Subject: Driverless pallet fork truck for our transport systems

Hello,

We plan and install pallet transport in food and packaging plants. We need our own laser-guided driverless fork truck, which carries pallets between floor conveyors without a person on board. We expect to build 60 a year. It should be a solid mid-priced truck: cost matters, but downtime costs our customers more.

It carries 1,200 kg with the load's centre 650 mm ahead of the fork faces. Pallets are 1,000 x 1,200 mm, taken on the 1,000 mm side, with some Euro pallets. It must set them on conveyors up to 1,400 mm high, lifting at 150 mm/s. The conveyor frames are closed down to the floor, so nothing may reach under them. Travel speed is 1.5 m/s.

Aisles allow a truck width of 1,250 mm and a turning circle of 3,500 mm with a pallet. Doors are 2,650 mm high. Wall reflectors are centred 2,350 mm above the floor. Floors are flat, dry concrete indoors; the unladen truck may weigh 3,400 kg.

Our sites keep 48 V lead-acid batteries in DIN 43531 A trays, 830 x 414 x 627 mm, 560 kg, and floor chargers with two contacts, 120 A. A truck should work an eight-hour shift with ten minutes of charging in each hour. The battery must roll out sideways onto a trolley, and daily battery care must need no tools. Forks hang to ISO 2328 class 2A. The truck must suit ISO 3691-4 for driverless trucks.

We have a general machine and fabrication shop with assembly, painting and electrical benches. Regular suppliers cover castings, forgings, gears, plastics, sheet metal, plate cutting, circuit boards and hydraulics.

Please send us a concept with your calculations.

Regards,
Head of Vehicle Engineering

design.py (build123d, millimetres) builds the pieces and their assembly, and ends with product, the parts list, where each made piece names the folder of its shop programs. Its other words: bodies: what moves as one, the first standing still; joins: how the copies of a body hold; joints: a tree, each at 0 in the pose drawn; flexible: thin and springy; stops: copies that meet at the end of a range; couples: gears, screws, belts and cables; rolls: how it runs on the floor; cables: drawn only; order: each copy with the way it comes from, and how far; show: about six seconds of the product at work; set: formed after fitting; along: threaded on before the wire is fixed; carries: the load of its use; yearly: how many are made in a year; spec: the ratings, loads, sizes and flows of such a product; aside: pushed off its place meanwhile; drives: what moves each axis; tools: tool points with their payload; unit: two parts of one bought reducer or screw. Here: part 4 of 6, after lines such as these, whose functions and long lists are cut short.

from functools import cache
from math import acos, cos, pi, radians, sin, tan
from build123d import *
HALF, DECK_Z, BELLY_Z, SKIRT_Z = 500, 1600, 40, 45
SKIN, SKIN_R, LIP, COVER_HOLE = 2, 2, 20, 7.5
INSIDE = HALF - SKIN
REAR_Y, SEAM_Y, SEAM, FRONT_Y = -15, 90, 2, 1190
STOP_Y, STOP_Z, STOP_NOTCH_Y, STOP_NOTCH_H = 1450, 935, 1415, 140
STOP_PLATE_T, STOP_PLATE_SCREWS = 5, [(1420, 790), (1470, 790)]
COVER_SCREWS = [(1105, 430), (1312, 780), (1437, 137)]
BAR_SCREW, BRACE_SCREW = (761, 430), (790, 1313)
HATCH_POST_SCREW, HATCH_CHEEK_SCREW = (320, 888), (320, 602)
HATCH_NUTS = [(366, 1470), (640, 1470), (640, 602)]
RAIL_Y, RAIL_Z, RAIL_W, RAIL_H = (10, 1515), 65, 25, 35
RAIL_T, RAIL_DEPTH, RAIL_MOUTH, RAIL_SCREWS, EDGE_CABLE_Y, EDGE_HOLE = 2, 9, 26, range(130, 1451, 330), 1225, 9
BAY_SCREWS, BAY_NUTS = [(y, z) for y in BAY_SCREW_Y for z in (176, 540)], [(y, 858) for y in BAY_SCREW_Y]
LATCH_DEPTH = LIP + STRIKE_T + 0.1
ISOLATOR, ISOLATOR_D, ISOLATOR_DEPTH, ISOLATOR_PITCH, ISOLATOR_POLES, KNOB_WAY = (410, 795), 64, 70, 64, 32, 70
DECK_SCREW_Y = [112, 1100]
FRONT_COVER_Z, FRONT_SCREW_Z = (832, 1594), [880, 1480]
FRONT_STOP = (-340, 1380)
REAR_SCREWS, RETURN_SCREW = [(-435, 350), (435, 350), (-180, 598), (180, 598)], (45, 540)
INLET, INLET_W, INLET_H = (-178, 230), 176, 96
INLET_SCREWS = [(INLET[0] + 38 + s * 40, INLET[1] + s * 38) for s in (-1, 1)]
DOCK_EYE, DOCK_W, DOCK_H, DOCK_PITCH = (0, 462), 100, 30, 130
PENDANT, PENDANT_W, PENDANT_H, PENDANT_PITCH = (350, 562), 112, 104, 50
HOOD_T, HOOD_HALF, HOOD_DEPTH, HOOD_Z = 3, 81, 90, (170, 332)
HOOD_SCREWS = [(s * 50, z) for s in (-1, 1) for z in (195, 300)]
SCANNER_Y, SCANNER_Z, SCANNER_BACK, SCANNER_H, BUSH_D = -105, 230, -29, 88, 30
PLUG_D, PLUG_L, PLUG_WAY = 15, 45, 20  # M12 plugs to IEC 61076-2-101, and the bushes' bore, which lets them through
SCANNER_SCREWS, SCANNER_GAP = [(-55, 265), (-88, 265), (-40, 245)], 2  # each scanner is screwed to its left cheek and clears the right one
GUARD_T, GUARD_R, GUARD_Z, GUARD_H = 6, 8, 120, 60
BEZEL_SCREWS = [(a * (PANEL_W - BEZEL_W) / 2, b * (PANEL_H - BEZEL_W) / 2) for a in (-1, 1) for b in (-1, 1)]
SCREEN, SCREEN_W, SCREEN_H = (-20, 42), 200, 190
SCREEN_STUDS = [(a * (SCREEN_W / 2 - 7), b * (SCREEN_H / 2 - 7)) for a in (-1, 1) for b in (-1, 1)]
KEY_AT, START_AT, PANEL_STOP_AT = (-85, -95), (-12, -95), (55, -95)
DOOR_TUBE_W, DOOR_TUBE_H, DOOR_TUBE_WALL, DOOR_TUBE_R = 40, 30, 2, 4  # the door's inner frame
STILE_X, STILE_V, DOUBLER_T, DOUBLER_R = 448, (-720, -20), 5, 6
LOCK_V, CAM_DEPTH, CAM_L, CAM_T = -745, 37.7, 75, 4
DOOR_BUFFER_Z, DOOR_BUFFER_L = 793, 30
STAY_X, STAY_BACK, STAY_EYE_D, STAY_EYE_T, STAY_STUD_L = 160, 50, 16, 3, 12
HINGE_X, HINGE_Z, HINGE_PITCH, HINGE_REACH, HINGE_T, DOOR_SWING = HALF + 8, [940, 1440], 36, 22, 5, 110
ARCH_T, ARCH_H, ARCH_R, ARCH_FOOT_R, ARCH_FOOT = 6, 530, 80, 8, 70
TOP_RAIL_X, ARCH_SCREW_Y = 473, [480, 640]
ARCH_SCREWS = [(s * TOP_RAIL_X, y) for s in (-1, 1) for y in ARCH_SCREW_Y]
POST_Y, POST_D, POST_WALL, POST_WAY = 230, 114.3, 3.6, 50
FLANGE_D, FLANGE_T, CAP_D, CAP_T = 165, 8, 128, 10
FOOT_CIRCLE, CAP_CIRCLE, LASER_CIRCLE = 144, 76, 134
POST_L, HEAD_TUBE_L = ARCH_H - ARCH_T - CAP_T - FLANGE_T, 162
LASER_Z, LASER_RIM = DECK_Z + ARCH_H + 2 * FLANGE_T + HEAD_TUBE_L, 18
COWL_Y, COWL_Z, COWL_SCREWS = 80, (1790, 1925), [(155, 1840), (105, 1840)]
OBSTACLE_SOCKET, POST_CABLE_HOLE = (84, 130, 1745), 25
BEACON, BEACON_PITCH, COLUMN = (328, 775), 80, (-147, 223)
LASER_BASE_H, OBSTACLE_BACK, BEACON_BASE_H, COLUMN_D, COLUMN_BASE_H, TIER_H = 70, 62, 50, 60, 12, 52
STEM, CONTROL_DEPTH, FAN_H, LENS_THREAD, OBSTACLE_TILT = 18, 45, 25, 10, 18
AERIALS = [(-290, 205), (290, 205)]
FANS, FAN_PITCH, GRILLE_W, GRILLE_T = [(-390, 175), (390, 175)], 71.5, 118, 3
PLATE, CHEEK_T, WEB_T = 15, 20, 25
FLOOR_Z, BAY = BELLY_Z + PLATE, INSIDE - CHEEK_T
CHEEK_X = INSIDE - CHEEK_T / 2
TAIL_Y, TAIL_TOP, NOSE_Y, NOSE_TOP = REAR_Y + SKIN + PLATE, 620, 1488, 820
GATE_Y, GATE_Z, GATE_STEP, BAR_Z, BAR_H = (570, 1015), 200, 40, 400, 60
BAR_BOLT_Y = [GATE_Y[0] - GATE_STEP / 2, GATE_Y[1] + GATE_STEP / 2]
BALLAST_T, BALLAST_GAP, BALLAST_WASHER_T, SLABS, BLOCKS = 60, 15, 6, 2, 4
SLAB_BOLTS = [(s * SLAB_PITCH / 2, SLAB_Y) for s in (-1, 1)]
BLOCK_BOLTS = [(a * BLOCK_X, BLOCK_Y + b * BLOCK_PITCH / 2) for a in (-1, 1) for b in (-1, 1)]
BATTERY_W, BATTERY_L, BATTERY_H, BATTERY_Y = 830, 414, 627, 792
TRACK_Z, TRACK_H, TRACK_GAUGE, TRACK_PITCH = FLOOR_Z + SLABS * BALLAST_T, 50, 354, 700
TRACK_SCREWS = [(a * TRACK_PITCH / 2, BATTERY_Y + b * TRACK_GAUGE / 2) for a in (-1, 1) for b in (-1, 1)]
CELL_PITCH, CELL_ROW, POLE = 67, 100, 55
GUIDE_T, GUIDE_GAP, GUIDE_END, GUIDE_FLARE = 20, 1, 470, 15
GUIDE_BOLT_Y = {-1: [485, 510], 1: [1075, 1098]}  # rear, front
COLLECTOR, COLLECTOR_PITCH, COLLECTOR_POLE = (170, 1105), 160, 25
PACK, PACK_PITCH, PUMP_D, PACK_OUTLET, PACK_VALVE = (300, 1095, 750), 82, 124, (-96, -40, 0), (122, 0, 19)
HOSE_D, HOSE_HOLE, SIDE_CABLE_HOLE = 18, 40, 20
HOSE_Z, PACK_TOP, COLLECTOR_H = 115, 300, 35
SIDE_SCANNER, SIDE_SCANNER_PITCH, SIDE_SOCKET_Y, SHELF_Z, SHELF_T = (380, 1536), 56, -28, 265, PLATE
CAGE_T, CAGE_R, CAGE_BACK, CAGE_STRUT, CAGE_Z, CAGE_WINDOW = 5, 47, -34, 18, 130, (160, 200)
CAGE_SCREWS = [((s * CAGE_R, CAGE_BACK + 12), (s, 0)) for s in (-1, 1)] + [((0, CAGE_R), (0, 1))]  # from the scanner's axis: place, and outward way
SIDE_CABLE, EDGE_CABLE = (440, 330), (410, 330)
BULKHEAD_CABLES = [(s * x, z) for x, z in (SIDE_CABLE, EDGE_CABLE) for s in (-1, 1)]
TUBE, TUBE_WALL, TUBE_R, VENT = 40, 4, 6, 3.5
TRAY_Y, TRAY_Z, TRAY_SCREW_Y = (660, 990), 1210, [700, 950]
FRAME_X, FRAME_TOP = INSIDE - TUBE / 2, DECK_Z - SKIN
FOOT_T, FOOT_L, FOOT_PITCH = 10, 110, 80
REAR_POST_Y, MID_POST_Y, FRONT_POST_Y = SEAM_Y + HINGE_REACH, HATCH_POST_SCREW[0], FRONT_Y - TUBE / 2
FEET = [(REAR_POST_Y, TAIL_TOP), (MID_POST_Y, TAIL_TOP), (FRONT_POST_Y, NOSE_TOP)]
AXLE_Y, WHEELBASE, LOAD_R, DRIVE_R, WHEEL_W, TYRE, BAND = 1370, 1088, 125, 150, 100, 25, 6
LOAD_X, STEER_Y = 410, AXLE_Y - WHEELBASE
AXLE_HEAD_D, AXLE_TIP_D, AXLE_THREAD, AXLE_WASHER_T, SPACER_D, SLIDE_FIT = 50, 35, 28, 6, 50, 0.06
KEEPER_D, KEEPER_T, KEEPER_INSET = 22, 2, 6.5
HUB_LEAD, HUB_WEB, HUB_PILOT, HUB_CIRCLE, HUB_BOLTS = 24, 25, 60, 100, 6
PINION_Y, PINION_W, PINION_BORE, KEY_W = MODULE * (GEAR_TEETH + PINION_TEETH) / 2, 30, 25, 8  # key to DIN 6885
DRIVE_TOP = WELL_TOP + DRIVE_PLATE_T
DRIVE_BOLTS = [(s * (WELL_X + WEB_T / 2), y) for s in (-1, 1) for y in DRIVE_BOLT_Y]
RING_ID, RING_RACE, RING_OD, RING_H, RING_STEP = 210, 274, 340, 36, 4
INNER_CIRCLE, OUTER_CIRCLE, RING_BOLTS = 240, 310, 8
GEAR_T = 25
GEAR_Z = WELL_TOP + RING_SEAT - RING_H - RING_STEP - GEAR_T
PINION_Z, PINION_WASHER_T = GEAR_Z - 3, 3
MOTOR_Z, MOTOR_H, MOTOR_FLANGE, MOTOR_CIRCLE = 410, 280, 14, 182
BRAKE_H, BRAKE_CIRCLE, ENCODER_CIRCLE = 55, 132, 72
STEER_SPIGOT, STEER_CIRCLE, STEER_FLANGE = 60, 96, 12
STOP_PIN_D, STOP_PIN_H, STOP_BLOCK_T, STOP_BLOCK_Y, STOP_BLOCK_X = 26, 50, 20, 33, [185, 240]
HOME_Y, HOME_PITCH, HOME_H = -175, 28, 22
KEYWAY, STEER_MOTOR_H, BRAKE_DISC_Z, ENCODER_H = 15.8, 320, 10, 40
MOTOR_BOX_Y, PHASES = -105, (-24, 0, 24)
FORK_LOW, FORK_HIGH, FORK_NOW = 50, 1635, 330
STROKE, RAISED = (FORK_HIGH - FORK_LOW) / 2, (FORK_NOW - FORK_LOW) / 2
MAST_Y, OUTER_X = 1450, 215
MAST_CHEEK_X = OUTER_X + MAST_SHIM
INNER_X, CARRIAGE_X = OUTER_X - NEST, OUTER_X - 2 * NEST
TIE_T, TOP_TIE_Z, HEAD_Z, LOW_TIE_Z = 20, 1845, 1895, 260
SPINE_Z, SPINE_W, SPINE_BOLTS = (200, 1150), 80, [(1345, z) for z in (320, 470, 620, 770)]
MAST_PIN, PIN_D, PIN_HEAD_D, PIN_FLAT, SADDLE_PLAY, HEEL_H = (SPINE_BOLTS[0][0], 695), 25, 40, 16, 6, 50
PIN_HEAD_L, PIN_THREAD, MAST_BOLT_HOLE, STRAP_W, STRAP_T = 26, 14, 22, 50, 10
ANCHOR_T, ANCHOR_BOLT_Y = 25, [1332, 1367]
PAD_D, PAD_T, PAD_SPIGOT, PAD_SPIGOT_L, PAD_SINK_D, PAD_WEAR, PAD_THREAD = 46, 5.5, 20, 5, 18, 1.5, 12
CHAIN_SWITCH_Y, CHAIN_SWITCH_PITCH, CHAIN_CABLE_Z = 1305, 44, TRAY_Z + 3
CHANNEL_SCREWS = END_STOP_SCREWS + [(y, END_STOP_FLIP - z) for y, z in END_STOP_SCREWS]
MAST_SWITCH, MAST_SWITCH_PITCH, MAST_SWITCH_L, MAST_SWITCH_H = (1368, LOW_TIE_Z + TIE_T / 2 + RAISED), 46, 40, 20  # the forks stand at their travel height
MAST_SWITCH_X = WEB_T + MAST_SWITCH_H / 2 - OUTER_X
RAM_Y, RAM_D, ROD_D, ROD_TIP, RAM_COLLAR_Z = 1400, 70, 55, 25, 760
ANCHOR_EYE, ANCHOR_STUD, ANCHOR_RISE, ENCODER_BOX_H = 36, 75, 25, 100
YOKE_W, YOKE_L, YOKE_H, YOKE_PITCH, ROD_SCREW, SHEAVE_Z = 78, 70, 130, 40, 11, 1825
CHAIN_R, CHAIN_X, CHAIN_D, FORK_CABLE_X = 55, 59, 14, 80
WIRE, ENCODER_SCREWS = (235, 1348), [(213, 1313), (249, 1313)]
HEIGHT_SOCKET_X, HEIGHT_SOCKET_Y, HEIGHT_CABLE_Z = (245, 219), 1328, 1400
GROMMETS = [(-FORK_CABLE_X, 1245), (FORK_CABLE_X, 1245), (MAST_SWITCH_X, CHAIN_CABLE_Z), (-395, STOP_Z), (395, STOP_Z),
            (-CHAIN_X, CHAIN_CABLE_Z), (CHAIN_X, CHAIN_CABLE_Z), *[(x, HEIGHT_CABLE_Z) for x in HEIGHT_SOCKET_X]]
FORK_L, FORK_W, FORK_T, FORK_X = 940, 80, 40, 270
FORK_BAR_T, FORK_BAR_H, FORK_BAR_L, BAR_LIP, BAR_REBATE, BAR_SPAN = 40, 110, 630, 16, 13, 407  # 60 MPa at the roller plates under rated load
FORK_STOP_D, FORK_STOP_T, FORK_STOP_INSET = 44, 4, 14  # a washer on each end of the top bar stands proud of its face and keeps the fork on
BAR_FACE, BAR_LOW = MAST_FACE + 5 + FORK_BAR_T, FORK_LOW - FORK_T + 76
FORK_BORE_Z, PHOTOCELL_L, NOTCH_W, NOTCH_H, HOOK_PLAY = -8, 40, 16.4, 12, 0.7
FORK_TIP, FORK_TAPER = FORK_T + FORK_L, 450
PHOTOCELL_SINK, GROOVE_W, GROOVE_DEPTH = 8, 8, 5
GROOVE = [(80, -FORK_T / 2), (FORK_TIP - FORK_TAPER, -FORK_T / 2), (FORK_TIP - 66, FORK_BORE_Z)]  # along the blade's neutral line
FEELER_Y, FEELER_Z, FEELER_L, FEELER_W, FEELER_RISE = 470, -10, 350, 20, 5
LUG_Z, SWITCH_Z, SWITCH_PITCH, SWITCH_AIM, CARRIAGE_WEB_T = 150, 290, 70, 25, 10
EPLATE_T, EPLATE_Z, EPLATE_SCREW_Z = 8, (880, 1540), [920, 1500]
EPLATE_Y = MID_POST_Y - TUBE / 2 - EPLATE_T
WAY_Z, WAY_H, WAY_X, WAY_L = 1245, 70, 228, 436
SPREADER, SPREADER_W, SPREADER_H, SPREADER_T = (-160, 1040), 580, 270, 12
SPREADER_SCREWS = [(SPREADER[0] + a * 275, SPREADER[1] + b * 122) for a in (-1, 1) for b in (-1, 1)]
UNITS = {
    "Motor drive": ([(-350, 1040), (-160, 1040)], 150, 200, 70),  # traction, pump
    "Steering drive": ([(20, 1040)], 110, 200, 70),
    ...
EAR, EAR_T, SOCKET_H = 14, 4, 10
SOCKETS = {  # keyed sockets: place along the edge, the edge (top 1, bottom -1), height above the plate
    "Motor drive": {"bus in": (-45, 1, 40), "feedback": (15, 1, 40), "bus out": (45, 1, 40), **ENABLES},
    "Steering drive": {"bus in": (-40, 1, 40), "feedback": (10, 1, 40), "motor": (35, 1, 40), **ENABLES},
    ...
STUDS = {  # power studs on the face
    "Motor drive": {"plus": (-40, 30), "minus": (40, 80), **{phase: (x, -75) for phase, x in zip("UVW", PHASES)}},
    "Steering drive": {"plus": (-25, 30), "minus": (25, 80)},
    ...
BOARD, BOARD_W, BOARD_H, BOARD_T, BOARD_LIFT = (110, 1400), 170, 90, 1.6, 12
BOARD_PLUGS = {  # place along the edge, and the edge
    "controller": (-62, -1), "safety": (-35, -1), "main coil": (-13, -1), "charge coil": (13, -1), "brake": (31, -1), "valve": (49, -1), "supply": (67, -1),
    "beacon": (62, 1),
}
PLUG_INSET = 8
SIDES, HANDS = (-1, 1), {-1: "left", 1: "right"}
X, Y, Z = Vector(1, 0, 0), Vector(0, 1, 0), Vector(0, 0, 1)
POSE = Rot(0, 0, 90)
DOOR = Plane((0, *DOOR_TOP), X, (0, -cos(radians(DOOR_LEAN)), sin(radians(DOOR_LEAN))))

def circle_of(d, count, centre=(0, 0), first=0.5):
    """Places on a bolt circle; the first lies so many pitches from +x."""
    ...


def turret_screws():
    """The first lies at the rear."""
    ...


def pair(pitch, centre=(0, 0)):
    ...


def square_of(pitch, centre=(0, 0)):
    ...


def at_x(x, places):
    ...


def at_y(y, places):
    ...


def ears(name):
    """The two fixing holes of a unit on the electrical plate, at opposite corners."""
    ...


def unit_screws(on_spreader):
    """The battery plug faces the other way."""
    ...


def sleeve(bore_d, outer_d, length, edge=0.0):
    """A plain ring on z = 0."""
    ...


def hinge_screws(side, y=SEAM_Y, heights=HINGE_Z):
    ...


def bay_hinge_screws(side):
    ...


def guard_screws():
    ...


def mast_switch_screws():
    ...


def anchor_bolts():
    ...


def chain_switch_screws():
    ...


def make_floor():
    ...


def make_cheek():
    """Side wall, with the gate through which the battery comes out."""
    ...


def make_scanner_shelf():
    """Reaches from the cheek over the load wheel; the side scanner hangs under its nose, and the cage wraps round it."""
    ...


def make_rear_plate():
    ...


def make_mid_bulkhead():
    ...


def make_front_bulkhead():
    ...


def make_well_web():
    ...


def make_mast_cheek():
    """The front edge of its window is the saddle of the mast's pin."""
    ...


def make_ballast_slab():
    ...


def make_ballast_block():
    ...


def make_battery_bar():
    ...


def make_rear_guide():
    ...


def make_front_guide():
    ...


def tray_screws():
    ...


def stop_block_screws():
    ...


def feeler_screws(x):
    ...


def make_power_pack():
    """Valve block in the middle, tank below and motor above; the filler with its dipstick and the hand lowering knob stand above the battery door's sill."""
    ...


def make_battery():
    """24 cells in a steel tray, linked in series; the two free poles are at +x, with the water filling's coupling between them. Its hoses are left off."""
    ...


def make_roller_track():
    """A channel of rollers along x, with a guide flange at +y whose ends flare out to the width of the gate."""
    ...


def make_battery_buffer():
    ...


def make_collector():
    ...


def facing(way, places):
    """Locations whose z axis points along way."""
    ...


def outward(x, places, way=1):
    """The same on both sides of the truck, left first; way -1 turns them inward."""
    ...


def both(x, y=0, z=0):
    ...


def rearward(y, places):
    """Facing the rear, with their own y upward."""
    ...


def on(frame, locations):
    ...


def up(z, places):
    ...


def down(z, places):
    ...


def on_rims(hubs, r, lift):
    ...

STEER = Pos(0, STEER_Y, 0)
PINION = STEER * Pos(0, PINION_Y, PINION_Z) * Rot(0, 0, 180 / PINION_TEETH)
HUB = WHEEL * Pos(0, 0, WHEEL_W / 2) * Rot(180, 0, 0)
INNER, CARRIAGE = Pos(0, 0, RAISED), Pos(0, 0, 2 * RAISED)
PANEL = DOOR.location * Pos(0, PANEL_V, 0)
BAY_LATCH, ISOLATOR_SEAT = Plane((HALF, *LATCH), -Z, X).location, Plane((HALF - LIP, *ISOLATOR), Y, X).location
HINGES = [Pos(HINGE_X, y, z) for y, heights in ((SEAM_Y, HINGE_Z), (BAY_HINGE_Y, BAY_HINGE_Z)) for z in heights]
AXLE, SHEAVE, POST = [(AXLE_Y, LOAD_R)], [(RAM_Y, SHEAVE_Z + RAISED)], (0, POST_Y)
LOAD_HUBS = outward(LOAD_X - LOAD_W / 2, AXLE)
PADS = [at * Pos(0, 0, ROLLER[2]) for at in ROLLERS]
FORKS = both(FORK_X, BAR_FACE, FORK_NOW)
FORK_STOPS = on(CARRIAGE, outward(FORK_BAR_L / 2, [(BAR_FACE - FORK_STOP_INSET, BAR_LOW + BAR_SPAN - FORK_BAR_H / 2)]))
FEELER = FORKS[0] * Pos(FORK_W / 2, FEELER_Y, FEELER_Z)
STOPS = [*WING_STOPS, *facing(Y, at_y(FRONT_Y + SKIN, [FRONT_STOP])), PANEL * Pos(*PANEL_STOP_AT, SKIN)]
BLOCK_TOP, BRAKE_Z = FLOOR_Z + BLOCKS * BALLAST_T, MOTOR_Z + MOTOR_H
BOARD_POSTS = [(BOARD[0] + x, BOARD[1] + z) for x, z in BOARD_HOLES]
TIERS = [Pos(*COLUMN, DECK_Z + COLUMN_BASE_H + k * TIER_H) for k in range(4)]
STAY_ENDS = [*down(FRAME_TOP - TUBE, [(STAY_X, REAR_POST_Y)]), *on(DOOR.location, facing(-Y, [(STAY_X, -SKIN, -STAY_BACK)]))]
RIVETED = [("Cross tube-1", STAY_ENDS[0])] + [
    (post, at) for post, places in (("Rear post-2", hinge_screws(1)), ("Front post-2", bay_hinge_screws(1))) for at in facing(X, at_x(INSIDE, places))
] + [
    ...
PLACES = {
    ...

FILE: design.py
    "Frame foot": [Pos(s * FRAME_X, y, z) * Rot(0, 0, 90 - 90 * s) for y, z in FEET for s in SIDES],
    "Rear post": both(FRAME_X, REAR_POST_Y, TAIL_TOP + FOOT_T),
    "Mid post": both(FRAME_X, MID_POST_Y, TAIL_TOP + FOOT_T),
    "Front post": both(FRAME_X, FRONT_POST_Y, NOSE_TOP + FOOT_T),
    "Top rail": [at * Rot(-90, 0, 0) for at in both(TOP_RAIL_X, REAR_POST_Y - TUBE / 2, FRAME_TOP - TUBE / 2)],
    "Side brace": [at * Rot(-90, 0, 0) for at in both(FRAME_X, MID_POST_Y + TUBE / 2, BRACE_SCREW[1])],
    "Cross tube": [Plane((TUBE / 2 - TOP_RAIL_X, y, FRAME_TOP - TUBE / 2), -Y, X).location for y in (REAR_POST_Y, MID_POST_Y)],
    "Front tube": [Plane((TUBE / 2 - FRAME_X, FRONT_POST_Y, BRACE_SCREW[1]), -Y, X).location],
    "Post plate": up(FRAME_TOP, [POST]),
    "Isolator plate": [Pos(HALF - LIP, 0, 0)],
    "Isolator": [ISOLATOR_SEAT],
    "Isolator knob": [ISOLATOR_SEAT],
    "Rivet nut": [at for _, at in RIVETED],
    "Arch nut": up(FRAME_TOP, ARCH_SCREWS),
    "Cable tray": [Pos()],
    "Electrical plate": [Pos(0, EPLATE_Y, 0)],
    "Edge trim": both(WAY_X, EPLATE_Y + EPLATE_T / 2, WAY_Z - WAY_H / 2),
    "Heat spreader": rearward(EPLATE_Y, [SPREADER]),
    **{name: rearward(EPLATE_Y - SPREADER_T * name.endswith("drive"), centres) for name, (centres, *_) in UNITS.items() if name != "Battery plug"},
    "Battery plug": [Plane((x, EPLATE_Y + EPLATE_T, z), -X, Y).location for x, z in UNITS["Battery plug"][0]],
    "Board spacer": rearward(EPLATE_Y, BOARD_POSTS),
    "Output board": rearward(EPLATE_Y - BOARD_LIFT, [BOARD]),
    "Left cover": [Pos(-HALF, 0, 0)],
    "Right cover": [Pos(HALF, 0, 0)],
    "Clinch nut": facing(X, at_x(-INSIDE, HATCH_NUTS)) + facing(-X, at_x(INSIDE, BAY_NUTS)),
    "Hatch": [Pos(-HALF - SKIN / 2, 0, 0)],
    "Battery panel": [Pos(HALF + SKIN / 2, 0, 0)],
    "Battery door": [Pos(HALF, 0, 0)],
    **{name: [BAY_LATCH] for name in ("Latch housing", "Latch wing", "Latch cam")},
    "Latch nut": on(BAY_LATCH, down(-SKIN, [(0, 0)])),
    **{name: [Pos(s * HALF, 0, RAIL_Z) * Rot(0, 90 * s, 0) for s in SIDES] for name in ("Side rail", "Safety edge")},
    "Stop plate": both(BAY - STOP_PLATE_T / 2),
    "Stop collar": STOPS,
    "Stop button": [at * Pos(0, 0, 1) for at in STOPS],
    "Stop nut": [at * Pos(0, 0, -t) * Rot(180, 0, 0) for at, t in zip(STOPS, (STOP_PLATE_T, STOP_PLATE_T, SKIN, SKIN))],
    "Side scanner": both(*SIDE_SCANNER, SHELF_Z),
    "Scanner cage": both(*SIDE_SCANNER),
    "Front cover": [Pos(0, FRONT_Y, 0)],
    "Grommet": facing(Y, at_y(FRONT_Y, GROMMETS)),
    "Bulkhead grommet": facing(Y, at_y(FRONT_Y - PLATE, BULKHEAD_CABLES)),
    "Hose grommet": facing(Y, [(0, FRONT_Y - PLATE, HOSE_Z)]),
    "Rear cover": [Pos(0, REAR_Y, 0)],

    "Inlet grille": rearward(REAR_Y + SKIN, [INLET]),
    "Docking sensor": [Plane((DOCK_EYE[0], TAIL_Y, DOCK_EYE[1]), X, Y).location],
    "Pendant socket": rearward(REAR_Y + SKIN, [PENDANT]),
    "Scanner hood": [Pos(0, REAR_Y, HOOD_Z[0]) * Rot(0, 0, 180)],
    "Cable bush": rearward(TAIL_Y, [(0, SCANNER_SCREWS[0][1])]),
    "Safety scanner": [Pos(0, SCANNER_Y, SCANNER_Z)],
    "Scanner optics": [Pos(0, SCANNER_Y, SCANNER_Z)],
    "Scanner guard": [Pos(0, REAR_Y, GUARD_Z)],
    "Guard tray": [Pos(0, REAR_Y, GUARD_Z)],
    "Deck": [Pos(0, 0, DECK_Z)],
    "Fan grille": up(DECK_Z, FANS),
    "Fan": up(FRAME_TOP, FANS),
    "Beacon base": up(DECK_Z, [BEACON]),
    "Beacon lens": up(DECK_Z + BEACON_BASE_H, [BEACON]),
    "Column base": up(DECK_Z, [COLUMN]),
    "Red light": TIERS[:1],
    "Green light": TIERS[1:2],
    "Amber light": TIERS[2:3],
    "Sounder": TIERS[3:],
    "Column nut": down(FRAME_TOP, [COLUMN]),
    "Aerial": up(DECK_Z, AERIALS),
    "Aerial nut": down(FRAME_TOP, AERIALS),
    "Post foot": up(DECK_Z, [POST]),
    "Post tube": up(DECK_Z + FLANGE_T, [POST]),
    "Post cap": up(DECK_Z + FLANGE_T + POST_L, [POST]),
    "Cowl cap": [Pos()],
    "Cowl cheek": both((POST_D + HOOD_T) / 2),
    "Obstacle scanner": up(COWL_Z[0], [POST]),
    "Scanner plug": facing(Y, [(0, SCANNER_BACK, SCANNER_SCREWS[0][1]), OBSTACLE_SOCKET]),
    "Post grommet": up(OBSTACLE_SOCKET[2], [POST]),
    "Arch": [Pos(0, 0, DECK_Z)],
    "Head flange": up(DECK_Z + ARCH_H, [POST]),
    "Head tube": up(DECK_Z + ARCH_H + FLANGE_T, [POST]),
    "Laser flange": up(LASER_Z - FLANGE_T, [POST]),
    "Laser base": up(LASER_Z, [POST]),
    "Laser head": up(LASER_Z, [POST]),
    "Door": [DOOR.location],
    "Door stile": [DOOR.location * Plane((s * STILE_X, STILE_V[0], -SKIN - DOOR_TUBE_H / 2), X, Y).location for s in SIDES],
    "Door rail": [DOOR.location * Plane((DOOR_TUBE_W / 2 - STILE_X, v - s * DOOR_TUBE_W / 2, -SKIN - DOOR_TUBE_H / 2), -Y, X).location for s, v in zip(SIDES, STILE_V)],
    "Hinge doubler": [DOOR.location],
    "Operator panel": [PANEL],
    "Bezel": [PANEL * Pos(0, 0, SKIN)],
    "Screen": [PANEL * Pos(*SCREEN, SKIN)],
    "Screen nut": on(PANEL * Pos(*SCREEN), down(0, SCREEN_STUDS)),
    "Start button": [PANEL * Pos(*START_AT, SKIN)],
    "Mode switch": [PANEL * Pos(*KEY_AT, SKIN)],
    "Lock housing": [DOOR.location * Pos(0, LOCK_V, 0)],
    "Lock plug": [DOOR.location * Pos(0, LOCK_V, 0)],
    "Lock cam": [DOOR.location * Pos(0, LOCK_V, 0)],
    "Panel nut": on(PANEL, down(0, [START_AT, KEY_AT])) + on(DOOR.location, down(-SKIN, [(0, LOCK_V)])),
    "Door buffer": facing(Y, [(0, REAR_Y - DOOR_BUFFER_L, DOOR_BUFFER_Z)]),
    "Stay eye": STAY_ENDS,
    "Stay stud": [STAY_ENDS[1] * Pos(0, 0, -SKIN)],
    "Stay nut": [STAY_ENDS[1] * Pos(0, 0, STAY_EYE_T)],
    "Frame leaf": HINGES,
    "Door leaf": HINGES,
    "Hinge nut": facing(-X, at_x(INSIDE - DOUBLER_T, hinge_screws(-1))),
    "Bay hinge nut": facing(-X, at_x(INSIDE, bay_hinge_screws(-1))),
}

# Screws by their job: standard, size, length, and where the heads bear. All are class 8.8 or better, set with medium threadlocker in metal.
SCREWS = {
    "Slab screw": ("ISO4762", 12, 140, up(TRACK_Z + BALLAST_WASHER_T, SLAB_BOLTS)),
    "Ballast screw": ("ISO4762", 12, 260, up(BLOCK_TOP + BALLAST_WASHER_T, BLOCK_BOLTS)),
    "Track screw": ("ISO4762", 8, 16, up(TRACK_Z + 4, TRACK_SCREWS)),
    "Bar screw": ("ISO4762", 10, 80, up(BAR_Z + BAR_H, [(s * CHEEK_X, y) for s in SIDES for y in BAR_BOLT_Y])),
    "Guide screw": ("ISO4762", 10, 40, [at for way, z in ((-1, TAIL_TOP), (1, NOSE_TOP)) for y in GUIDE_BOLT_Y[way] for at in both(CHEEK_X, y, z + GUIDE_T)]),
    "Collector screw": ("ISO4762", 8, 30, up(FLOOR_Z, pair(COLLECTOR_PITCH, COLLECTOR))),
    "Pack screw": ("ISO4762", 10, 30, facing(Y, at_y(FRONT_Y, pair(PACK_PITCH, (PACK[0], PACK[2]))))),
    "Axle screw": ("ISO4762", 12, 30, outward(MAST_CHEEK_X - AXLE_WASHER_T, AXLE, -1)),
    "Turret screw": ("ISO4762", 10, 80, on(STEER, up(GEAR_Z + GEAR_T + RING_H, turret_screws()[1:]))),
    "Stop pin screw": ("ISO4762", 10, 80 + STOP_PIN_H, on(STEER, up(GEAR_Z + GEAR_T + RING_H + STOP_PIN_H, turret_screws()[:1]))),
    "Ring screw": ("ISO4762", 10, 45, on(STEER, up(DRIVE_TOP, circle_of(OUTER_CIRCLE, RING_BOLTS)))),
    "Wheel screw": ("ISO4762", 12, 40, on(HUB, up(HUB_WEB, circle_of(HUB_CIRCLE, HUB_BOLTS)))),
    "Load keeper screw": ("ISO7380", 6, 12, on_rims(LOAD_HUBS, LOAD_R, KEEPER_T)),
    "Drive keeper screw": ("ISO7380", 6, 12, on_rims([HUB], DRIVE_R, KEEPER_T)),
    "Motor screw": ("ISO4762", 8, 30, on(STEER, up(MOTOR_Z + MOTOR_FLANGE, circle_of(MOTOR_CIRCLE, 4)))),
    "Brake screw": ("ISO4762", 6, 65, on(STEER, up(BRAKE_Z + BRAKE_H, circle_of(BRAKE_CIRCLE, 3)))),
    "Encoder screw": ("ISO4762", 4, 12, on(STEER, up(BRAKE_Z + BRAKE_H + 3, pair(ENCODER_CIRCLE)))),
    "Steering screw": ("ISO4762", 6, 25, on(STEER, up(DRIVE_TOP + STEER_FLANGE, circle_of(STEER_CIRCLE, 4, (0, PINION_Y))))),
    "Pinion screw": ("ISO4762", 8, 20, on(PINION, down(-PINION_WASHER_T, [(0, 0)]))),
    "Block screw": ("ISO4762", 10, 40, on(STEER, up(DRIVE_TOP + STOP_BLOCK_T, stop_block_screws()))),
    "Home screw": ("ISO4762", 5, 30, on(STEER, up(DRIVE_TOP + HOME_H, pair(HOME_PITCH, (0, HOME_Y))))),
    "Drive plate screw": ("ISO4762", 12, 50, on(STEER, up(DRIVE_TOP, DRIVE_BOLTS))),
    "Ram screw": ("ISO4762", 12, 35, down(FLOOR_Z, [(0, RAM_Y)])),
    "Yoke screw": ("ISO4762", 12, 40, up(HEAD_Z + RAISED + TIE_T, pair(YOKE_PITCH, (0, RAM_Y)))),
    "Rod set screw": ("ISO4026", 8, 20, facing(Y, [(0, RAM_Y + ROD_TIP / 2 + 19.95, HEAD_Z + RAISED - YOKE_H + ROD_SCREW)])),
    "Anchor screw": ("ISO4762", 12, 45, up(SPINE_Z[1] + ANCHOR_T, anchor_bolts())),
    "Height screw": ("ISO4762", 5, 30, up(TOP_TIE_Z + TIE_T, ENCODER_SCREWS)),
    "Mast bolt": ("ISO4017", 16, 60, outward(MAST_CHEEK_X + WEB_T + STRAP_T, SPINE_BOLTS)),
    "Mast pin screw": ("ISO4762", 8, 20, outward(MAST_CHEEK_X + WEB_T + STRAP_T, [MAST_PIN])),
    "Pad screw": ("ISO10642", 8, 20, [at * Pos(0, 0, PAD_T - PAD_WEAR - 0.05) for at in PADS]),
    "End stop screw": ("ISO4762", 10, 35, on(INNER, outward(INNER_X, CHANNEL_SCREWS))),
    "Chain switch screw": ("ISO4762", 5, 12, up(SPINE_Z[1] + ANCHOR_T + EAR_T, chain_switch_screws())),
    "Mast switch screw": ("ISO4762", 6, 16, facing(X, at_x(WEB_T + EAR_T - OUTER_X, mast_switch_screws()))),
    "Feeler screw": ("ISO7380", 5, 30, on(FORKS[0], facing(X, feeler_screws(FORK_W / 2 + FEELER_W)))),
    "Fork stop screw": ("ISO4762", 12, 25, [at * Pos(0, 0, FORK_STOP_T) for at in FORK_STOPS]),
    "Switch screw": ("ISO4762", 5, 12, on(CARRIAGE, facing(Y, at_y(BAR_FACE - 8 + EAR_T, pair(SWITCH_PITCH, (0, SWITCH_Z)))))),
    "Fork screw": ("ISO4762", 16, 35, on(CARRIAGE, both(FORK_X, BAR_FACE - BAR_LIP / 2 - 0.5, BAR_LOW + BAR_SPAN + 25))),
    "Foot screw": ("ISO4762", 8, 25, [at for y, z in FEET for s in SIDES for at in both(CHEEK_X, y + s * FOOT_PITCH / 2, z + FOOT_T)]),
    "Spreader screw": ("ISO4762", 5, 20, rearward(EPLATE_Y - SPREADER_T, SPREADER_SCREWS)),
    "Inverter screw": ("ISO4762", 5, 12, rearward(EPLATE_Y - SPREADER_T - EAR_T, unit_screws(True))),
    "Unit screw": ("ISO4762", 5, 12, [at for name in UNITS if not name.endswith("drive") for unit in PLACES[name] for at in on(unit, up(EAR_T, ears(name)))]),
    "Board screw": ("ISO4762", 3, 8, rearward(EPLATE_Y - BOARD_LIFT - BOARD_T, BOARD_POSTS)),
    "Plate screw": ("ISO7380", 6, 20, rearward(EPLATE_Y, [(s * FRAME_X, z) for s in SIDES for z in EPLATE_SCREW_Z])),
    "Side scanner screw": ("ISO4762", 5, 25, [at for unit in PLACES["Side scanner"] for at in on(unit, up(SHELF_T, pair(SIDE_SCANNER_PITCH)))]),
    "Cage screw": ("ISO7380", 6, 16, [cage * Plane((*spot, SHELF_Z + SHELF_T / 2), z_dir=way).offset(CAGE_T).location
                                      for cage in PLACES["Scanner cage"] for spot, way in CAGE_SCREWS]),
    "Stop plate screw": ("ISO7380", 6, 16, outward(BAY - STOP_PLATE_T, STOP_PLATE_SCREWS, -1)),
    "Cover screw": ("ISO7380", 6, 16, outward(HALF, [*COVER_SCREWS, BRACE_SCREW]) + facing(-X, at_x(-HALF, [BAR_SCREW]))
                    + facing(X, at_x(HALF, [HATCH_POST_SCREW, HATCH_CHEEK_SCREW]))),
    "Hatch screw": ("ISO7380", 6, 16, facing(-X, at_x(-HALF - SKIN, [HATCH_POST_SCREW, HATCH_CHEEK_SCREW])) + facing(X, at_x(HALF + SKIN, BAY_SCREWS))),
    "Short hatch screw": ("ISO7380", 6, 10, facing(-X, at_x(-HALF - SKIN, HATCH_NUTS)) + facing(X, at_x(HALF + SKIN, BAY_NUTS))),
    "Tray screw": ("ISO7380", 6, 16, outward(INSIDE - TUBE - SKIN, tray_screws(), -1)),
    "Stay screw": ("ISO7380", 6, 16, [STAY_ENDS[0] * Pos(0, 0, STAY_EYE_T)]),
    "Rail screw": ("ISO7380", 5, 16, outward(HALF + RAIL_T, [(y, RAIL_Z) for y in RAIL_SCREWS])),
    "Front screw": ("ISO7380", 6, 16, facing(Y, at_y(FRONT_Y + SKIN, [(s * FRAME_X, z) for s in SIDES for z in FRONT_SCREW_Z]))),
    "Rear screw": ("ISO7380", 6, 12, rearward(REAR_Y, REAR_SCREWS) + outward(HALF, [RETURN_SCREW])),
    "Inlet screw": ("ISO7380", 5, 12, rearward(REAR_Y, INLET_SCREWS)),
    "Docking screw": ("ISO4762", 5, 12, facing(Y, at_y(TAIL_Y + EAR_T, pair(DOCK_PITCH, DOCK_EYE)))),
    "Pendant screw": ("ISO7380", 5, 12, rearward(REAR_Y + SKIN - EAR_T, pair(PENDANT_PITCH, PENDANT))),
    "Hood screw": ("ISO7380", 6, 16, rearward(REAR_Y - HOOD_T, HOOD_SCREWS)),
    "Scanner screw": ("ISO7380", 5, 12, facing(-X, at_x(-HOOD_HALF, SCANNER_SCREWS))),
    "Guard screw": ("ISO7380", 8, 20, rearward(REAR_Y - GUARD_T, guard_screws())),
    "Fan screw": ("ISO7380", 4, 20, up(DECK_Z + GRILLE_T, [q for fan in FANS for q in square_of(FAN_PITCH, fan)])),
    "Beacon screw": ("ISO7380", 5, 12, down(FRAME_TOP, pair(BEACON_PITCH, BEACON))),
    "Deck screw": ("ISO7380", 6, 16, up(DECK_Z, [(s * TOP_RAIL_X, y) for s in SIDES for y in DECK_SCREW_Y])),
    "Post screw": ("ISO7380", 6, 20, up(DECK_Z + FLANGE_T, circle_of(FOOT_CIRCLE, 4, POST))),
    "Cowl screw": ("ISO7380", 5, 12, facing(-X, at_x(-POST_D / 2 - HOOD_T, COWL_SCREWS))),
    "Arch screw": ("ISO7380", 8, 25, up(DECK_Z + ARCH_T, ARCH_SCREWS)),
    "Crown screw": ("ISO4762", 6, 25, up(DECK_Z + ARCH_H + FLANGE_T, circle_of(CAP_CIRCLE, 4, POST))),
    "Laser screw": ("ISO7380", 5, 25, up(LASER_Z + LASER_RIM, circle_of(LASER_CIRCLE, 3, POST))),
    "Bezel screw": ("ISO4762", 4, 12, on(PANEL, down(-SKIN, BEZEL_SCREWS))),
    "Cam screw": ("ISO7380", 5, 10, on(DOOR.location, down(-CAM_DEPTH - CAM_T, [(0, LOCK_V)]))),
    "Buffer screw": ("ISO7380", 6, 12, rearward(REAR_Y - DOOR_BUFFER_L - SKIN, [(0, DOOR_BUFFER_Z)])),
    "Door leaf screw": ("ISO7380", 6, 20, facing(X, at_x(HALF + HINGE_T, hinge_screws(-1)))),
    "Frame leaf screw": ("ISO7380", 6, 20, facing(X, at_x(HALF + HINGE_T, hinge_screws(1) + bay_hinge_screws(1)))),
    "Bay leaf screw": ("ISO7380", 6, 16, facing(X, at_x(HALF + HINGE_T, bay_hinge_screws(-1)))),
    "Latch screw": ("ISO7380", 5, 10, on(BAY_LATCH, down(-LATCH_DEPTH - CAM_T, [(0, 0)]))),
    "Isolator screw": ("ISO7380", 5, 10, on(ISOLATOR_SEAT, up(EAR_T, square_of(ISOLATOR_PITCH)))),
}
PLACES |= {name: row[3] for name, row in SCREWS.items()}


# Chains, hose and wiring
# Cable ties, lugs and the plugs' shells are left off

RED, JET, ORANGE, SLATE, YELLOW = "red rubber", "black rubber", "orange rubber", "grey rubber", "yellow rubber"
UNDER_Z, OVER_Z, RISE_Y = EPLATE_Z[0] - 28, 945, 440  # power cables pass under the electrical plate; the battery's own arch over its cells
TOP_LANE, LOW_LANE, LOOP_Z, DROP_Y = 1535, WAY_Z - 12, 1050, 1130


def posed(p):
    """A point or direction of the truck, on the floor."""
    return [round(v, 6) + 0.0 for v in (POSE * Pos(Vector(p))).position]


def lead(d, finish, *corners):
    """A cable round the corners, bent to 3.5 diameters. A name among them is the body that the next ones are tied to."""
    body, spots = "chassis", []
    for corner in corners:
        if isinstance(corner, str):
            body = corner
        else:
            spots.append((body, Vector(corner)))
    ways = [(b - a).normalized() for (_, a), (_, b) in zip(spots, spots[1:])]
    through = [(*spots[0], ways[0])]
    for (body, p), a, b in zip(spots[1:], ways, ways[1:]):
        reach = 3.5 * d * tan(radians(a.get_angle(b)) / 2)
        through += [(body, p - a * reach, a), (body, p + b * reach, b)]
    through.append((*spots[-1], ways[-1]))
    return {"d": d, "finish": finish, "through": [[body, posed(p), posed(way)] for body, p, way in through]}


def over_sheave(x, rising, falling):
    """Joins a cable that rises behind the sheave to one that falls in front of it."""
    turns = [radians(a) for a in range(0, 181, 45)]
    arc = [["inner mast", posed((x, RAM_Y - CHAIN_R * cos(a), SHEAVE_Z + RAISED + CHAIN_R * sin(a))), posed((0, sin(a), cos(a)))] for a in turns]
    return rising | {"through": rising["through"] + arc + falling["through"]}


def socket(name, which, copy=0):
    x, edge, height = SOCKETS[name][which]
    return (PLACES[name][copy] * Pos(x, edge * (UNITS[name][2] / 2 + SOCKET_H), height)).position


def stud(name, which, copy=0):
    """The middle of a lug on that stud."""
    return (PLACES[name][copy] * Pos(*STUDS[name][which], UNITS[name][3] + SOCKET_H)).position


def plug(which):
    x, edge = BOARD_PLUGS[which]
    return (PLACES["Output board"][0] * Pos(x, edge * (BOARD_H / 2 - PLUG_INSET), BOARD_T + 3)).position


def run(start, *moves):
    """Corners from start on; each move gives the coordinates that change."""
    spots = [Vector(start)]
    for move in moves:
        spots.append(Vector(*[move.get(axis, v) for axis, v in zip("xyz", spots[-1])]))
    return spots


def jumper(d, finish, a, b, z):
    """Between two upright sockets, by way of the height z."""
    return lead(d, finish, a, (a.X, a.Y, z), (b.X, b.Y, z), b)


def onto_tray(d):
    return dict(y=TRAY_Y[0] - 25, z=TRAY_Z + d / 2)


def to_front(d, start, rise, x, y, z):
    """From a stud, under the electrical plate, up at y = rise and over the tray, to a pole in front of the battery."""
    return run(start, dict(z=UNDER_Z), dict(y=rise), dict(x=x, z=TRAY_Z - 80), dict(z=TRAY_Z + d / 2), dict(y=y), dict(z=z))


def to_door(start, x, lane, z=TOP_LANE):
    """Along the top of the cabinet, then in a hanging loop beside the hinges."""
    return [*run(start, dict(z=z), dict(y=lane), dict(x=x), dict(z=1420), dict(y=75, z=1340), dict(z=LOOP_Z)), "door", (x - 40, 25, LOOP_Z)]


def to_control(at, drop=0):
    """Across the door and into the back of a control on the panel, so far below its middle."""
    u, v = at[0], at[1] - drop
    return [panel(300, v - 60, 32), panel(u, v - 60, BACK + 30), panel(u, v, BACK + 30), panel(u, v, BACK)]


def to_blade(s, high):
    """From the pallet switch into the groove on a fork's inner side, with slack for each notch; high is its place across the groove."""
    side_x = s * (FORK_X - FORK_W / 2)
    return run(JUNCTION + Vector(s * 26, 4 * high, -30), dict(x=s * 140), dict(z=FORK_NOW + GROOVE[0][1] + high), dict(x=side_x - s * 3),
               dict(y=BAR_FACE + GROOVE[0][0]), dict(x=side_x + s * GROOVE_DEPTH / 2, y=BAR_FACE + GROOVE[0][0] + 25))


def door_stay():
    """A wire rope that hangs in a loop and comes taut a degree before the hinges' stops."""
    fixed, moving = (at.position + X * (STAY_EYE_D / 2 + 1) for at in STAY_ENDS)
    pivot = Vector(HINGE_X, SEAM_Y)
    length = (pivot + (moving - pivot).rotate(Axis.Z, DOOR_SWING - 1) - fixed).length
    low = (fixed.Z + moving.Z + fixed.Y - moving.Y - length) / 2 - 4.5  # the two bends cut 9 off the corners
    return lead(3, "steel", fixed, (fixed.X, fixed.Y, low), "door", (moving.X, moving.Y, low), moving)


def panel(u, v, depth):
    return (PANEL * Pos(u, v, -depth)).position


def vehicle(which):
    return socket("Vehicle controller", which)


def safety(which):
    return socket("Safety controller", which)


DRIVES = [("Steering drive", 0), ("Motor drive", 1), ("Motor drive", 0)]
PLUS = [stud("Contactor", "out"), *[stud(name, "plus", k) for name, k in DRIVES]]
MINUS = [stud(name, "minus", k) for name, k in DRIVES]
FUSED, POLE_Z = stud("Main fuse", "out"), TRACK_Z + TRACK_H + BATTERY_H - 10
ISOLATOR_IN, ISOLATOR_OUT = (at.position for at in on(ISOLATOR_SEAT, up(-ISOLATOR_DEPTH - SOCKET_H, pair(ISOLATOR_POLES))))
EYES = [at.position + Z * ANCHOR_EYE for at in PLACES["Chain anchor"]]
JUNCTION = Vector(0, BAR_FACE + 10, SWITCH_Z + 2 * RAISED)
BACK = CONTROL_DEPTH - SKIN

LIFTING = [
    *[over_sheave(a.X, lead(CHAIN_D, "blackened steel", a, a + Z * 100), lead(CHAIN_D, "", "carriage", b + Z * 100, b)) for a, b in zip(EYES, EYES[2:])],
    lead(HOSE_D, JET, *run(Vector(PACK) + PACK_OUTLET, dict(x=0), dict(z=HOSE_Z), dict(y=RAM_Y - RAM_D / 2 + 2))),  # hose DN 8 in a guard spiral; its fittings are left off
    lead(1, "steel", (*WIRE, TOP_TIE_Z + 12), "inner mast", (*WIRE, HEAD_Z + RAISED - 12)),  # wire of the height encoder
]
POWER = [
    *[lead(12, finish, *run(stud("Battery plug", pole), dict(y=RISE_Y), dict(y=BATTERY_Y + s * (CELL_ROW - POLE) - 90, z=OVER_Z),
                            dict(x=5.5 * CELL_PITCH, y=BATTERY_Y + s * (CELL_ROW - POLE)), dict(z=POLE_Z)))
      for s, pole, finish in ((-1, "battery plus", RED), (1, "battery minus", JET))],
    lead(12, RED, stud("Battery plug", "plus"), ISOLATOR_IN),
    lead(12, RED, *run(ISOLATOR_OUT, dict(x=345), dict(x=FUSED.X, y=FUSED.Y)), stud("Main fuse", "in")),
    lead(12, JET, *run(stud("Battery plug", "minus"), dict(z=UNDER_Z), dict(y=MINUS[0].Y), dict(z=MINUS[0].Z)), MINUS[0]),
    lead(12, RED, FUSED, stud("Contactor", "in")),
    *[lead(12, finish, a, b) for finish, rail in ((RED, PLUS), (JET, MINUS)) for a, b in zip(rail, rail[1:])],
    lead(12, RED, *run(stud("Contactor", "in", 1), dict(x=262), dict(z=1020)), FUSED),
    lead(12, RED, *to_front(12, stud("Contactor", "out", 1), RISE_Y - 40, COLLECTOR[0] - COLLECTOR_POLE, COLLECTOR[1], BELLY_Z + COLLECTOR_H)),
    lead(12, JET, *run(stud("Battery plug", "minus"), dict(x=410, y=RISE_Y - 30, z=1000), dict(x=COLLECTOR[0] + COLLECTOR_POLE, z=TRAY_Z - 80), dict(z=TRAY_Z + 6),
                       dict(y=COLLECTOR[1]), dict(z=BELLY_Z + COLLECTOR_H))),
    lead(4, RED, *run(stud("Main fuse", "control"), dict(x=345)), stud("Key relay", "in")),
    lead(4, RED, *run(stud("Key relay", "out"), dict(z=1200)), socket("Converter", "plus") - Z * 40, socket("Converter", "plus")),
    jumper(4, JET, MINUS[0], socket("Converter", "minus"), 1200),
    jumper(4, JET, MINUS[0], socket("Key relay", "minus"), 1160),
    jumper(4, RED, socket("Key relay", "drives"), socket("Steering drive", "key in"), 1172),
    *[jumper(4, RED, socket(a, "key out", i), socket(b, "key in", k), 1172) for (a, i), (b, k) in zip(DRIVES, DRIVES[1:])],
    *[lead(10, ORANGE, *to_front(10, stud("Motor drive", phase, 1), RISE_Y - x / 2, PACK[0] + x, PACK[1], PACK[2] + PACK_TOP + 15)) for phase, x in zip("UVW", PHASES)],
    *[lead(10, ORANGE, *run(stud("Motor drive", phase), dict(z=680 + x), dict(x=-220, y=130 - x), dict(z=820 + x / 2)),  # hangs free, 750 long where full lock needs 620; drawn as if tied
           "steering", (x, STEER_Y + MOTOR_BOX_Y, 820 + x / 2), (x, STEER_Y + MOTOR_BOX_Y, BRAKE_Z)) for phase, x in zip("UVW", PHASES)],
    lead(8, ORANGE, *run(socket("Steering drive", "motor"), dict(z=WAY_Z - 25), dict(x=33, y=STEER_Y + PINION_Y), dict(z=DRIVE_TOP + 280))),
]
CONTROL = [
    jumper(7, JET, socket("Converter", "out"), plug("supply"), 1295),
    jumper(7, SLATE, plug("controller"), vehicle("board"), 1292),
    jumper(6, YELLOW, plug("safety"), safety("board"), 1303),
    jumper(6, SLATE, vehicle("safety"), safety("controller"), 1303),
    jumper(6, SLATE, vehicle("radio"), socket("Radio", "controller"), 1283),
    lead(6, SLATE, vehicle("bus"), socket("Motor drive", "bus in")),
    jumper(6, SLATE, socket("Motor drive", "bus out"), socket("Motor drive", "bus in", 1), 1180),
    jumper(6, SLATE, socket("Motor drive", "bus out", 1), socket("Steering drive", "bus in"), 1180),
    jumper(5, JET, plug("main coil"), socket("Contactor", "coil"), 1190),
    jumper(5, YELLOW, safety("mirror"), socket("Contactor", "mirror"), 1215),
    jumper(5, YELLOW, safety("torque off"), socket("Steering drive", "torque off in"), 1200),
    *[jumper(5, YELLOW, socket(a, "torque off out", i), socket(b, "torque off in", k), 1180) for (a, i), (b, k) in zip(DRIVES, DRIVES[1:])],
    lead(5, JET, *run(plug("charge coil"), dict(z=1200), dict(x=255), dict(z=1012), dict(x=UNITS["Contactor"][0][1][0])), socket("Contactor", "coil", 1)),
    lead(6, JET, *run(plug("brake"), dict(z=WAY_Z), dict(y=STEER_Y + 100), dict(z=760), dict(x=90), dict(z=830)),
         "steering", (0, STEER_Y + 58, 830), (0, STEER_Y + 58, BRAKE_Z + BRAKE_H)),
    lead(6, JET, *run(plug("valve"), dict(z=WAY_Z + 3), dict(y=RISE_Y - 20), dict(x=PACK[0] + PACK_VALVE[0]), onto_tray(6), dict(y=PACK[1])), Vector(PACK) + PACK_VALVE),
    lead(5, JET, *run(plug("beacon"), dict(z=EPLATE_Z[1] + 9), dict(y=BEACON[1]), dict(x=BEACON[0]), dict(z=DECK_Z - STEM))),
    *[lead(5, JET, *run(vehicle(f"{hand} fan"), dict(z=TOP_LANE - 5), dict(y=y), dict(x=x), dict(z=FRAME_TOP - FAN_H))) for hand, (x, y) in zip(HANDS.values(), FANS)],
    *[lead(5, JET, *run(socket("Radio", f"{hand} aerial"), dict(z=TOP_LANE + 20), *[dict(y=y)] * (x < 0), dict(x=x, y=y), dict(z=DECK_Z - STEM)))
      for hand, (x, y) in zip(HANDS.values(), AERIALS)],
    jumper(6, SLATE, vehicle("column"), Vector(*COLUMN, DECK_Z - STEM), TOP_LANE + 10),
    lead(7, SLATE, *to_door(vehicle("screen"), 435, 148), panel(395, SCREEN[1], 25), panel(SCREEN[0] + SCREEN_W / 2 - 15, SCREEN[1], 25)),
    lead(5, RED, *run(socket("Key relay", "key"), dict(z=1180), dict(x=360, y=75), dict(z=LOOP_Z)), "door", (320, 25, LOOP_Z), *to_control(KEY_AT, 6)),
    lead(5, YELLOW, *to_door(safety("mode"), 378, 176, TOP_LANE + 7), *to_control(KEY_AT, -6)),
    lead(5, YELLOW, *to_door(safety("reset"), 396, 168, TOP_LANE - 7), *to_control(START_AT)),
]
SENSING = [
    lead(6, SLATE, *run(socket("Motor drive", "feedback"), dict(z=WAY_Z - 25), dict(y=325), dict(z=832)),
         "steering", (0, STEER_Y, 832), (0, STEER_Y, BRAKE_Z + BRAKE_H + ENCODER_H)),
    lead(6, SLATE, *run(socket("Motor drive", "feedback", 1), dict(z=WAY_Z - 25), dict(y=RISE_Y + 20), dict(z=WAY_Z + 35), dict(x=PACK[0] + 12), onto_tray(6),
                        dict(y=PACK[1] - 45), dict(z=PACK[2] + PACK_TOP))),
    lead(6, YELLOW, *run(safety("speed"), dict(z=LOW_LANE), dict(y=345), dict(z=846)), "steering", (0, STEER_Y + 16, 846), (0, STEER_Y + 16, BRAKE_Z + BRAKE_H + ENCODER_H)),
    lead(6, YELLOW, *run(safety("angle"), dict(z=LOW_LANE), dict(y=380), dict(z=TRAY_Z - 60), dict(x=-14, y=STEER_Y + PINION_Y), dict(z=DRIVE_TOP + STEER_MOTOR_H))),
    lead(6, SLATE, *run(socket("Steering drive", "feedback"), dict(z=WAY_Z - 25), dict(x=0, y=STEER_Y + PINION_Y), dict(z=DRIVE_TOP + STEER_MOTOR_H))),
    jumper(6, SLATE, vehicle("laser"), Vector(0, POST_Y + 10, LASER_Z - LASER_BASE_H), TOP_LANE),

    lead(6, SLATE, *run(vehicle("obstacle"), dict(z=TOP_LANE + 10), dict(x=10, y=POST_Y), dict(z=OBSTACLE_SOCKET[2]), dict(x=OBSTACLE_SOCKET[0]),
                        dict(y=OBSTACLE_SOCKET[1] + PLUG_L))),
    lead(5, SLATE, *run(vehicle("docking"), dict(z=WAY_Z), dict(y=335), dict(z=540), dict(y=TAIL_Y + 18), dict(x=DOCK_EYE[0]), dict(z=DOCK_EYE[1] + DOCK_H / 2))),
    lead(5, SLATE, *run(vehicle("home"), dict(z=WAY_Z), dict(y=335), dict(z=520), dict(y=STEER_Y + HOME_Y + 18), dict(x=0), dict(z=DRIVE_TOP + HOME_H))),
    *[lead(6, finish, *run(start, dict(z=WAY_Z + 10), dict(y=lane), dict(x=x), onto_tray(6), dict(y=DROP_Y), dict(z=HEIGHT_CABLE_Z),
                           dict(y=HEIGHT_SOCKET_Y), dict(z=TOP_TIE_Z - ENCODER_BOX_H - SOCKET_H)))
      for x, (start, finish, lane) in zip(HEIGHT_SOCKET_X, ((vehicle("height"), JET, 560), (safety("height"), YELLOW, 545)))],
    lead(6, YELLOW, *run(safety("mast"), dict(z=LOW_LANE - 8), dict(y=435), dict(x=MAST_SWITCH_X), onto_tray(6), dict(y=FRONT_Y + 60), dict(z=MAST_SWITCH[1]),
                         dict(y=MAST_SWITCH[0] - MAST_SWITCH_L / 2 - SOCKET_H))),
    *[over_sheave(
        s * FORK_CABLE_X,
        lead(6, JET, *run(vehicle(f"{hand} fork"), dict(z=WAY_Z), dict(y=530 - 10 * s), dict(x=s * FORK_CABLE_X), onto_tray(6), dict(y=TRAY_Y[1] + 25),
                          dict(y=DROP_Y, z=WAY_Z), dict(y=RAM_Y - CHAIN_R), dict(z=WAY_Z + 100))),
        lead(6, JET, "carriage", *run((s * FORK_CABLE_X, RAM_Y + CHAIN_R, JUNCTION.Z + 150), dict(z=JUNCTION.Z + 30), dict(y=JUNCTION.Y), dict(x=s * 26))),
    ) for s, hand in HANDS.items()],
    *[lead(3.5, JET, "carriage", *to_blade(s, -2), *[(s * (FORK_X - (FORK_W - GROOVE_DEPTH) / 2), BAR_FACE + y, FORK_NOW + z - 2) for y, z in GROOVE[1:]],
           *run((s * FORK_X, BAR_FACE + GROOVE[-1][0], FORK_NOW + FORK_BORE_Z), dict(y=BAR_FACE + FORK_TIP - PHOTOCELL_SINK - PHOTOCELL_L))) for s in SIDES],
    lead(3.5, JET, "carriage", *to_blade(-1, 2), *run(FEELER.position + (-GROOVE_DEPTH / 2, 0, GROOVE[0][1] + 2 - FEELER_Z), dict(x=FEELER.position.X, y=FEELER.position.Y + 15))),
    *[lead(6, YELLOW, *run(safety(f"{hand} chain"), dict(z=LOW_LANE), dict(y=418 - 6 * s), dict(x=s * CHAIN_X), onto_tray(6), dict(y=CHAIN_SWITCH_Y - 15)))
      for s, hand in HANDS.items()],
    *[lead(4, YELLOW, *run(safety(f"{hand} edge"), dict(z=LOW_LANE), dict(y=400), dict(x=s * EDGE_CABLE[0]), onto_tray(4), dict(y=DROP_Y),
                           dict(z=EDGE_CABLE[1]), dict(y=EDGE_CABLE_Y), dict(z=RAIL_Z), dict(x=s * (HALF + RAIL_DEPTH + RAIL_T)))) for s, hand in HANDS.items()],
    # A loop of 300 over the ballast lets the rear scanner be drawn out of its hood and unplugged
    lead(6, YELLOW, *run(safety("scanner"), dict(z=WAY_Z + 20), dict(y=335), dict(x=-290), dict(z=410), dict(y=48), dict(z=560), dict(x=-100),
                         dict(z=SCANNER_SCREWS[0][1]), dict(x=0), dict(y=SCANNER_BACK + PLUG_L))),
    *[lead(6, YELLOW, *run(safety(f"{hand} scanner"), dict(z=WAY_Z + 20), dict(y=385), dict(x=s * SIDE_CABLE[0]), onto_tray(6), dict(y=DROP_Y),
                           dict(z=SIDE_CABLE[1]), dict(y=AXLE_Y), dict(x=s * SIDE_SCANNER[0], y=SIDE_SCANNER[1] + SIDE_SOCKET_Y),
                           dict(z=SHELF_Z + SHELF_T + SOCKET_H))) for s, hand in HANDS.items()],
    *[lead(6, YELLOW, *run(safety(f"{hand} stop"), dict(z=WAY_Z + 20), dict(y=355), dict(x=s * GROMMETS[4][0]), onto_tray(6), dict(y=DROP_Y),
                           dict(z=STOP_Z), dict(y=STOP_Y), dict(x=s * (BAY + 1 - CONTROL_DEPTH)))) for s, hand in HANDS.items()],
    lead(6, YELLOW, *run(safety("front stop"), dict(z=WAY_Z + 20), dict(y=370), dict(x=FRONT_STOP[0]), onto_tray(6), dict(y=DROP_Y - 30),
                         dict(z=FRONT_STOP[1]), dict(y=FRONT_Y + SKIN + 1 - CONTROL_DEPTH))),
    lead(6, YELLOW, *run(safety("pendant"), dict(z=WAY_Z + 20), dict(y=335), dict(x=310), dict(z=PENDANT[1]), dict(x=PENDANT[0], y=120), dict(y=REAR_Y + SKIN + 30))),
    lead(6, YELLOW, *to_door(safety("panel stop"), 415, 160), panel(375, PANEL_STOP_AT[1], 32), panel(PANEL_STOP_AT[0], PANEL_STOP_AT[1], BACK + 30),
         panel(*PANEL_STOP_AT, BACK - 1)),
]


if __name__ == "__main__":
    assembly = Compound(children=[
        POSE * PLACES["Floor"][0] * make_floor(),  # Floor-1
        *[POSE * at * make_cheek() for at in PLACES["Cheek"]],  # Cheek
        POSE * PLACES["Rear plate"][0] * make_rear_plate(),  # Rear plate-1
        POSE * PLACES["Mid bulkhead"][0] * make_mid_bulkhead(),  # Mid bulkhead-1
        POSE * PLACES["Front bulkhead"][0] * make_front_bulkhead(),  # Front bulkhead-1
        *[POSE * at * make_well_web() for at in PLACES["Well web"]],  # Well web
        *[POSE * at * make_mast_cheek() for at in PLACES["Mast cheek"]],  # Mast cheek
        *[POSE * at * make_scanner_shelf() for at in PLACES["Scanner shelf"]],  # Scanner shelf
        *[POSE * at * make_ballast_slab() for at in PLACES["Ballast slab"]],  # Ballast slab
        *[POSE * at * make_ballast_block() for at in PLACES["Ballast block"]],  # Ballast block
        *[POSE * at * sleeve(13, 30, BALLAST_WASHER_T) for at in PLACES["Ballast washer"]],  # Ballast washer
        *[POSE * at * make_roller_track() for at in PLACES["Roller track"]],  # Roller track
        POSE * PLACES["Battery"][0] * make_battery(),  # Battery-1
        *[POSE * at * make_battery_bar() for at in PLACES["Battery bar"]],  # Battery bar
        *[POSE * at * make_battery_buffer() for at in PLACES["Battery buffer"]],  # Battery buffer
        POSE * PLACES["Rear guide"][0] * make_rear_guide(),  # Rear guide-1
        POSE * PLACES["Front guide"][0] * make_front_guide(),  # Front guide-1
        POSE * PLACES["Collector"][0] * make_collector(),  # Collector-1
        POSE * PLACES["Power pack"][0] * make_power_pack(),  # Power pack-1
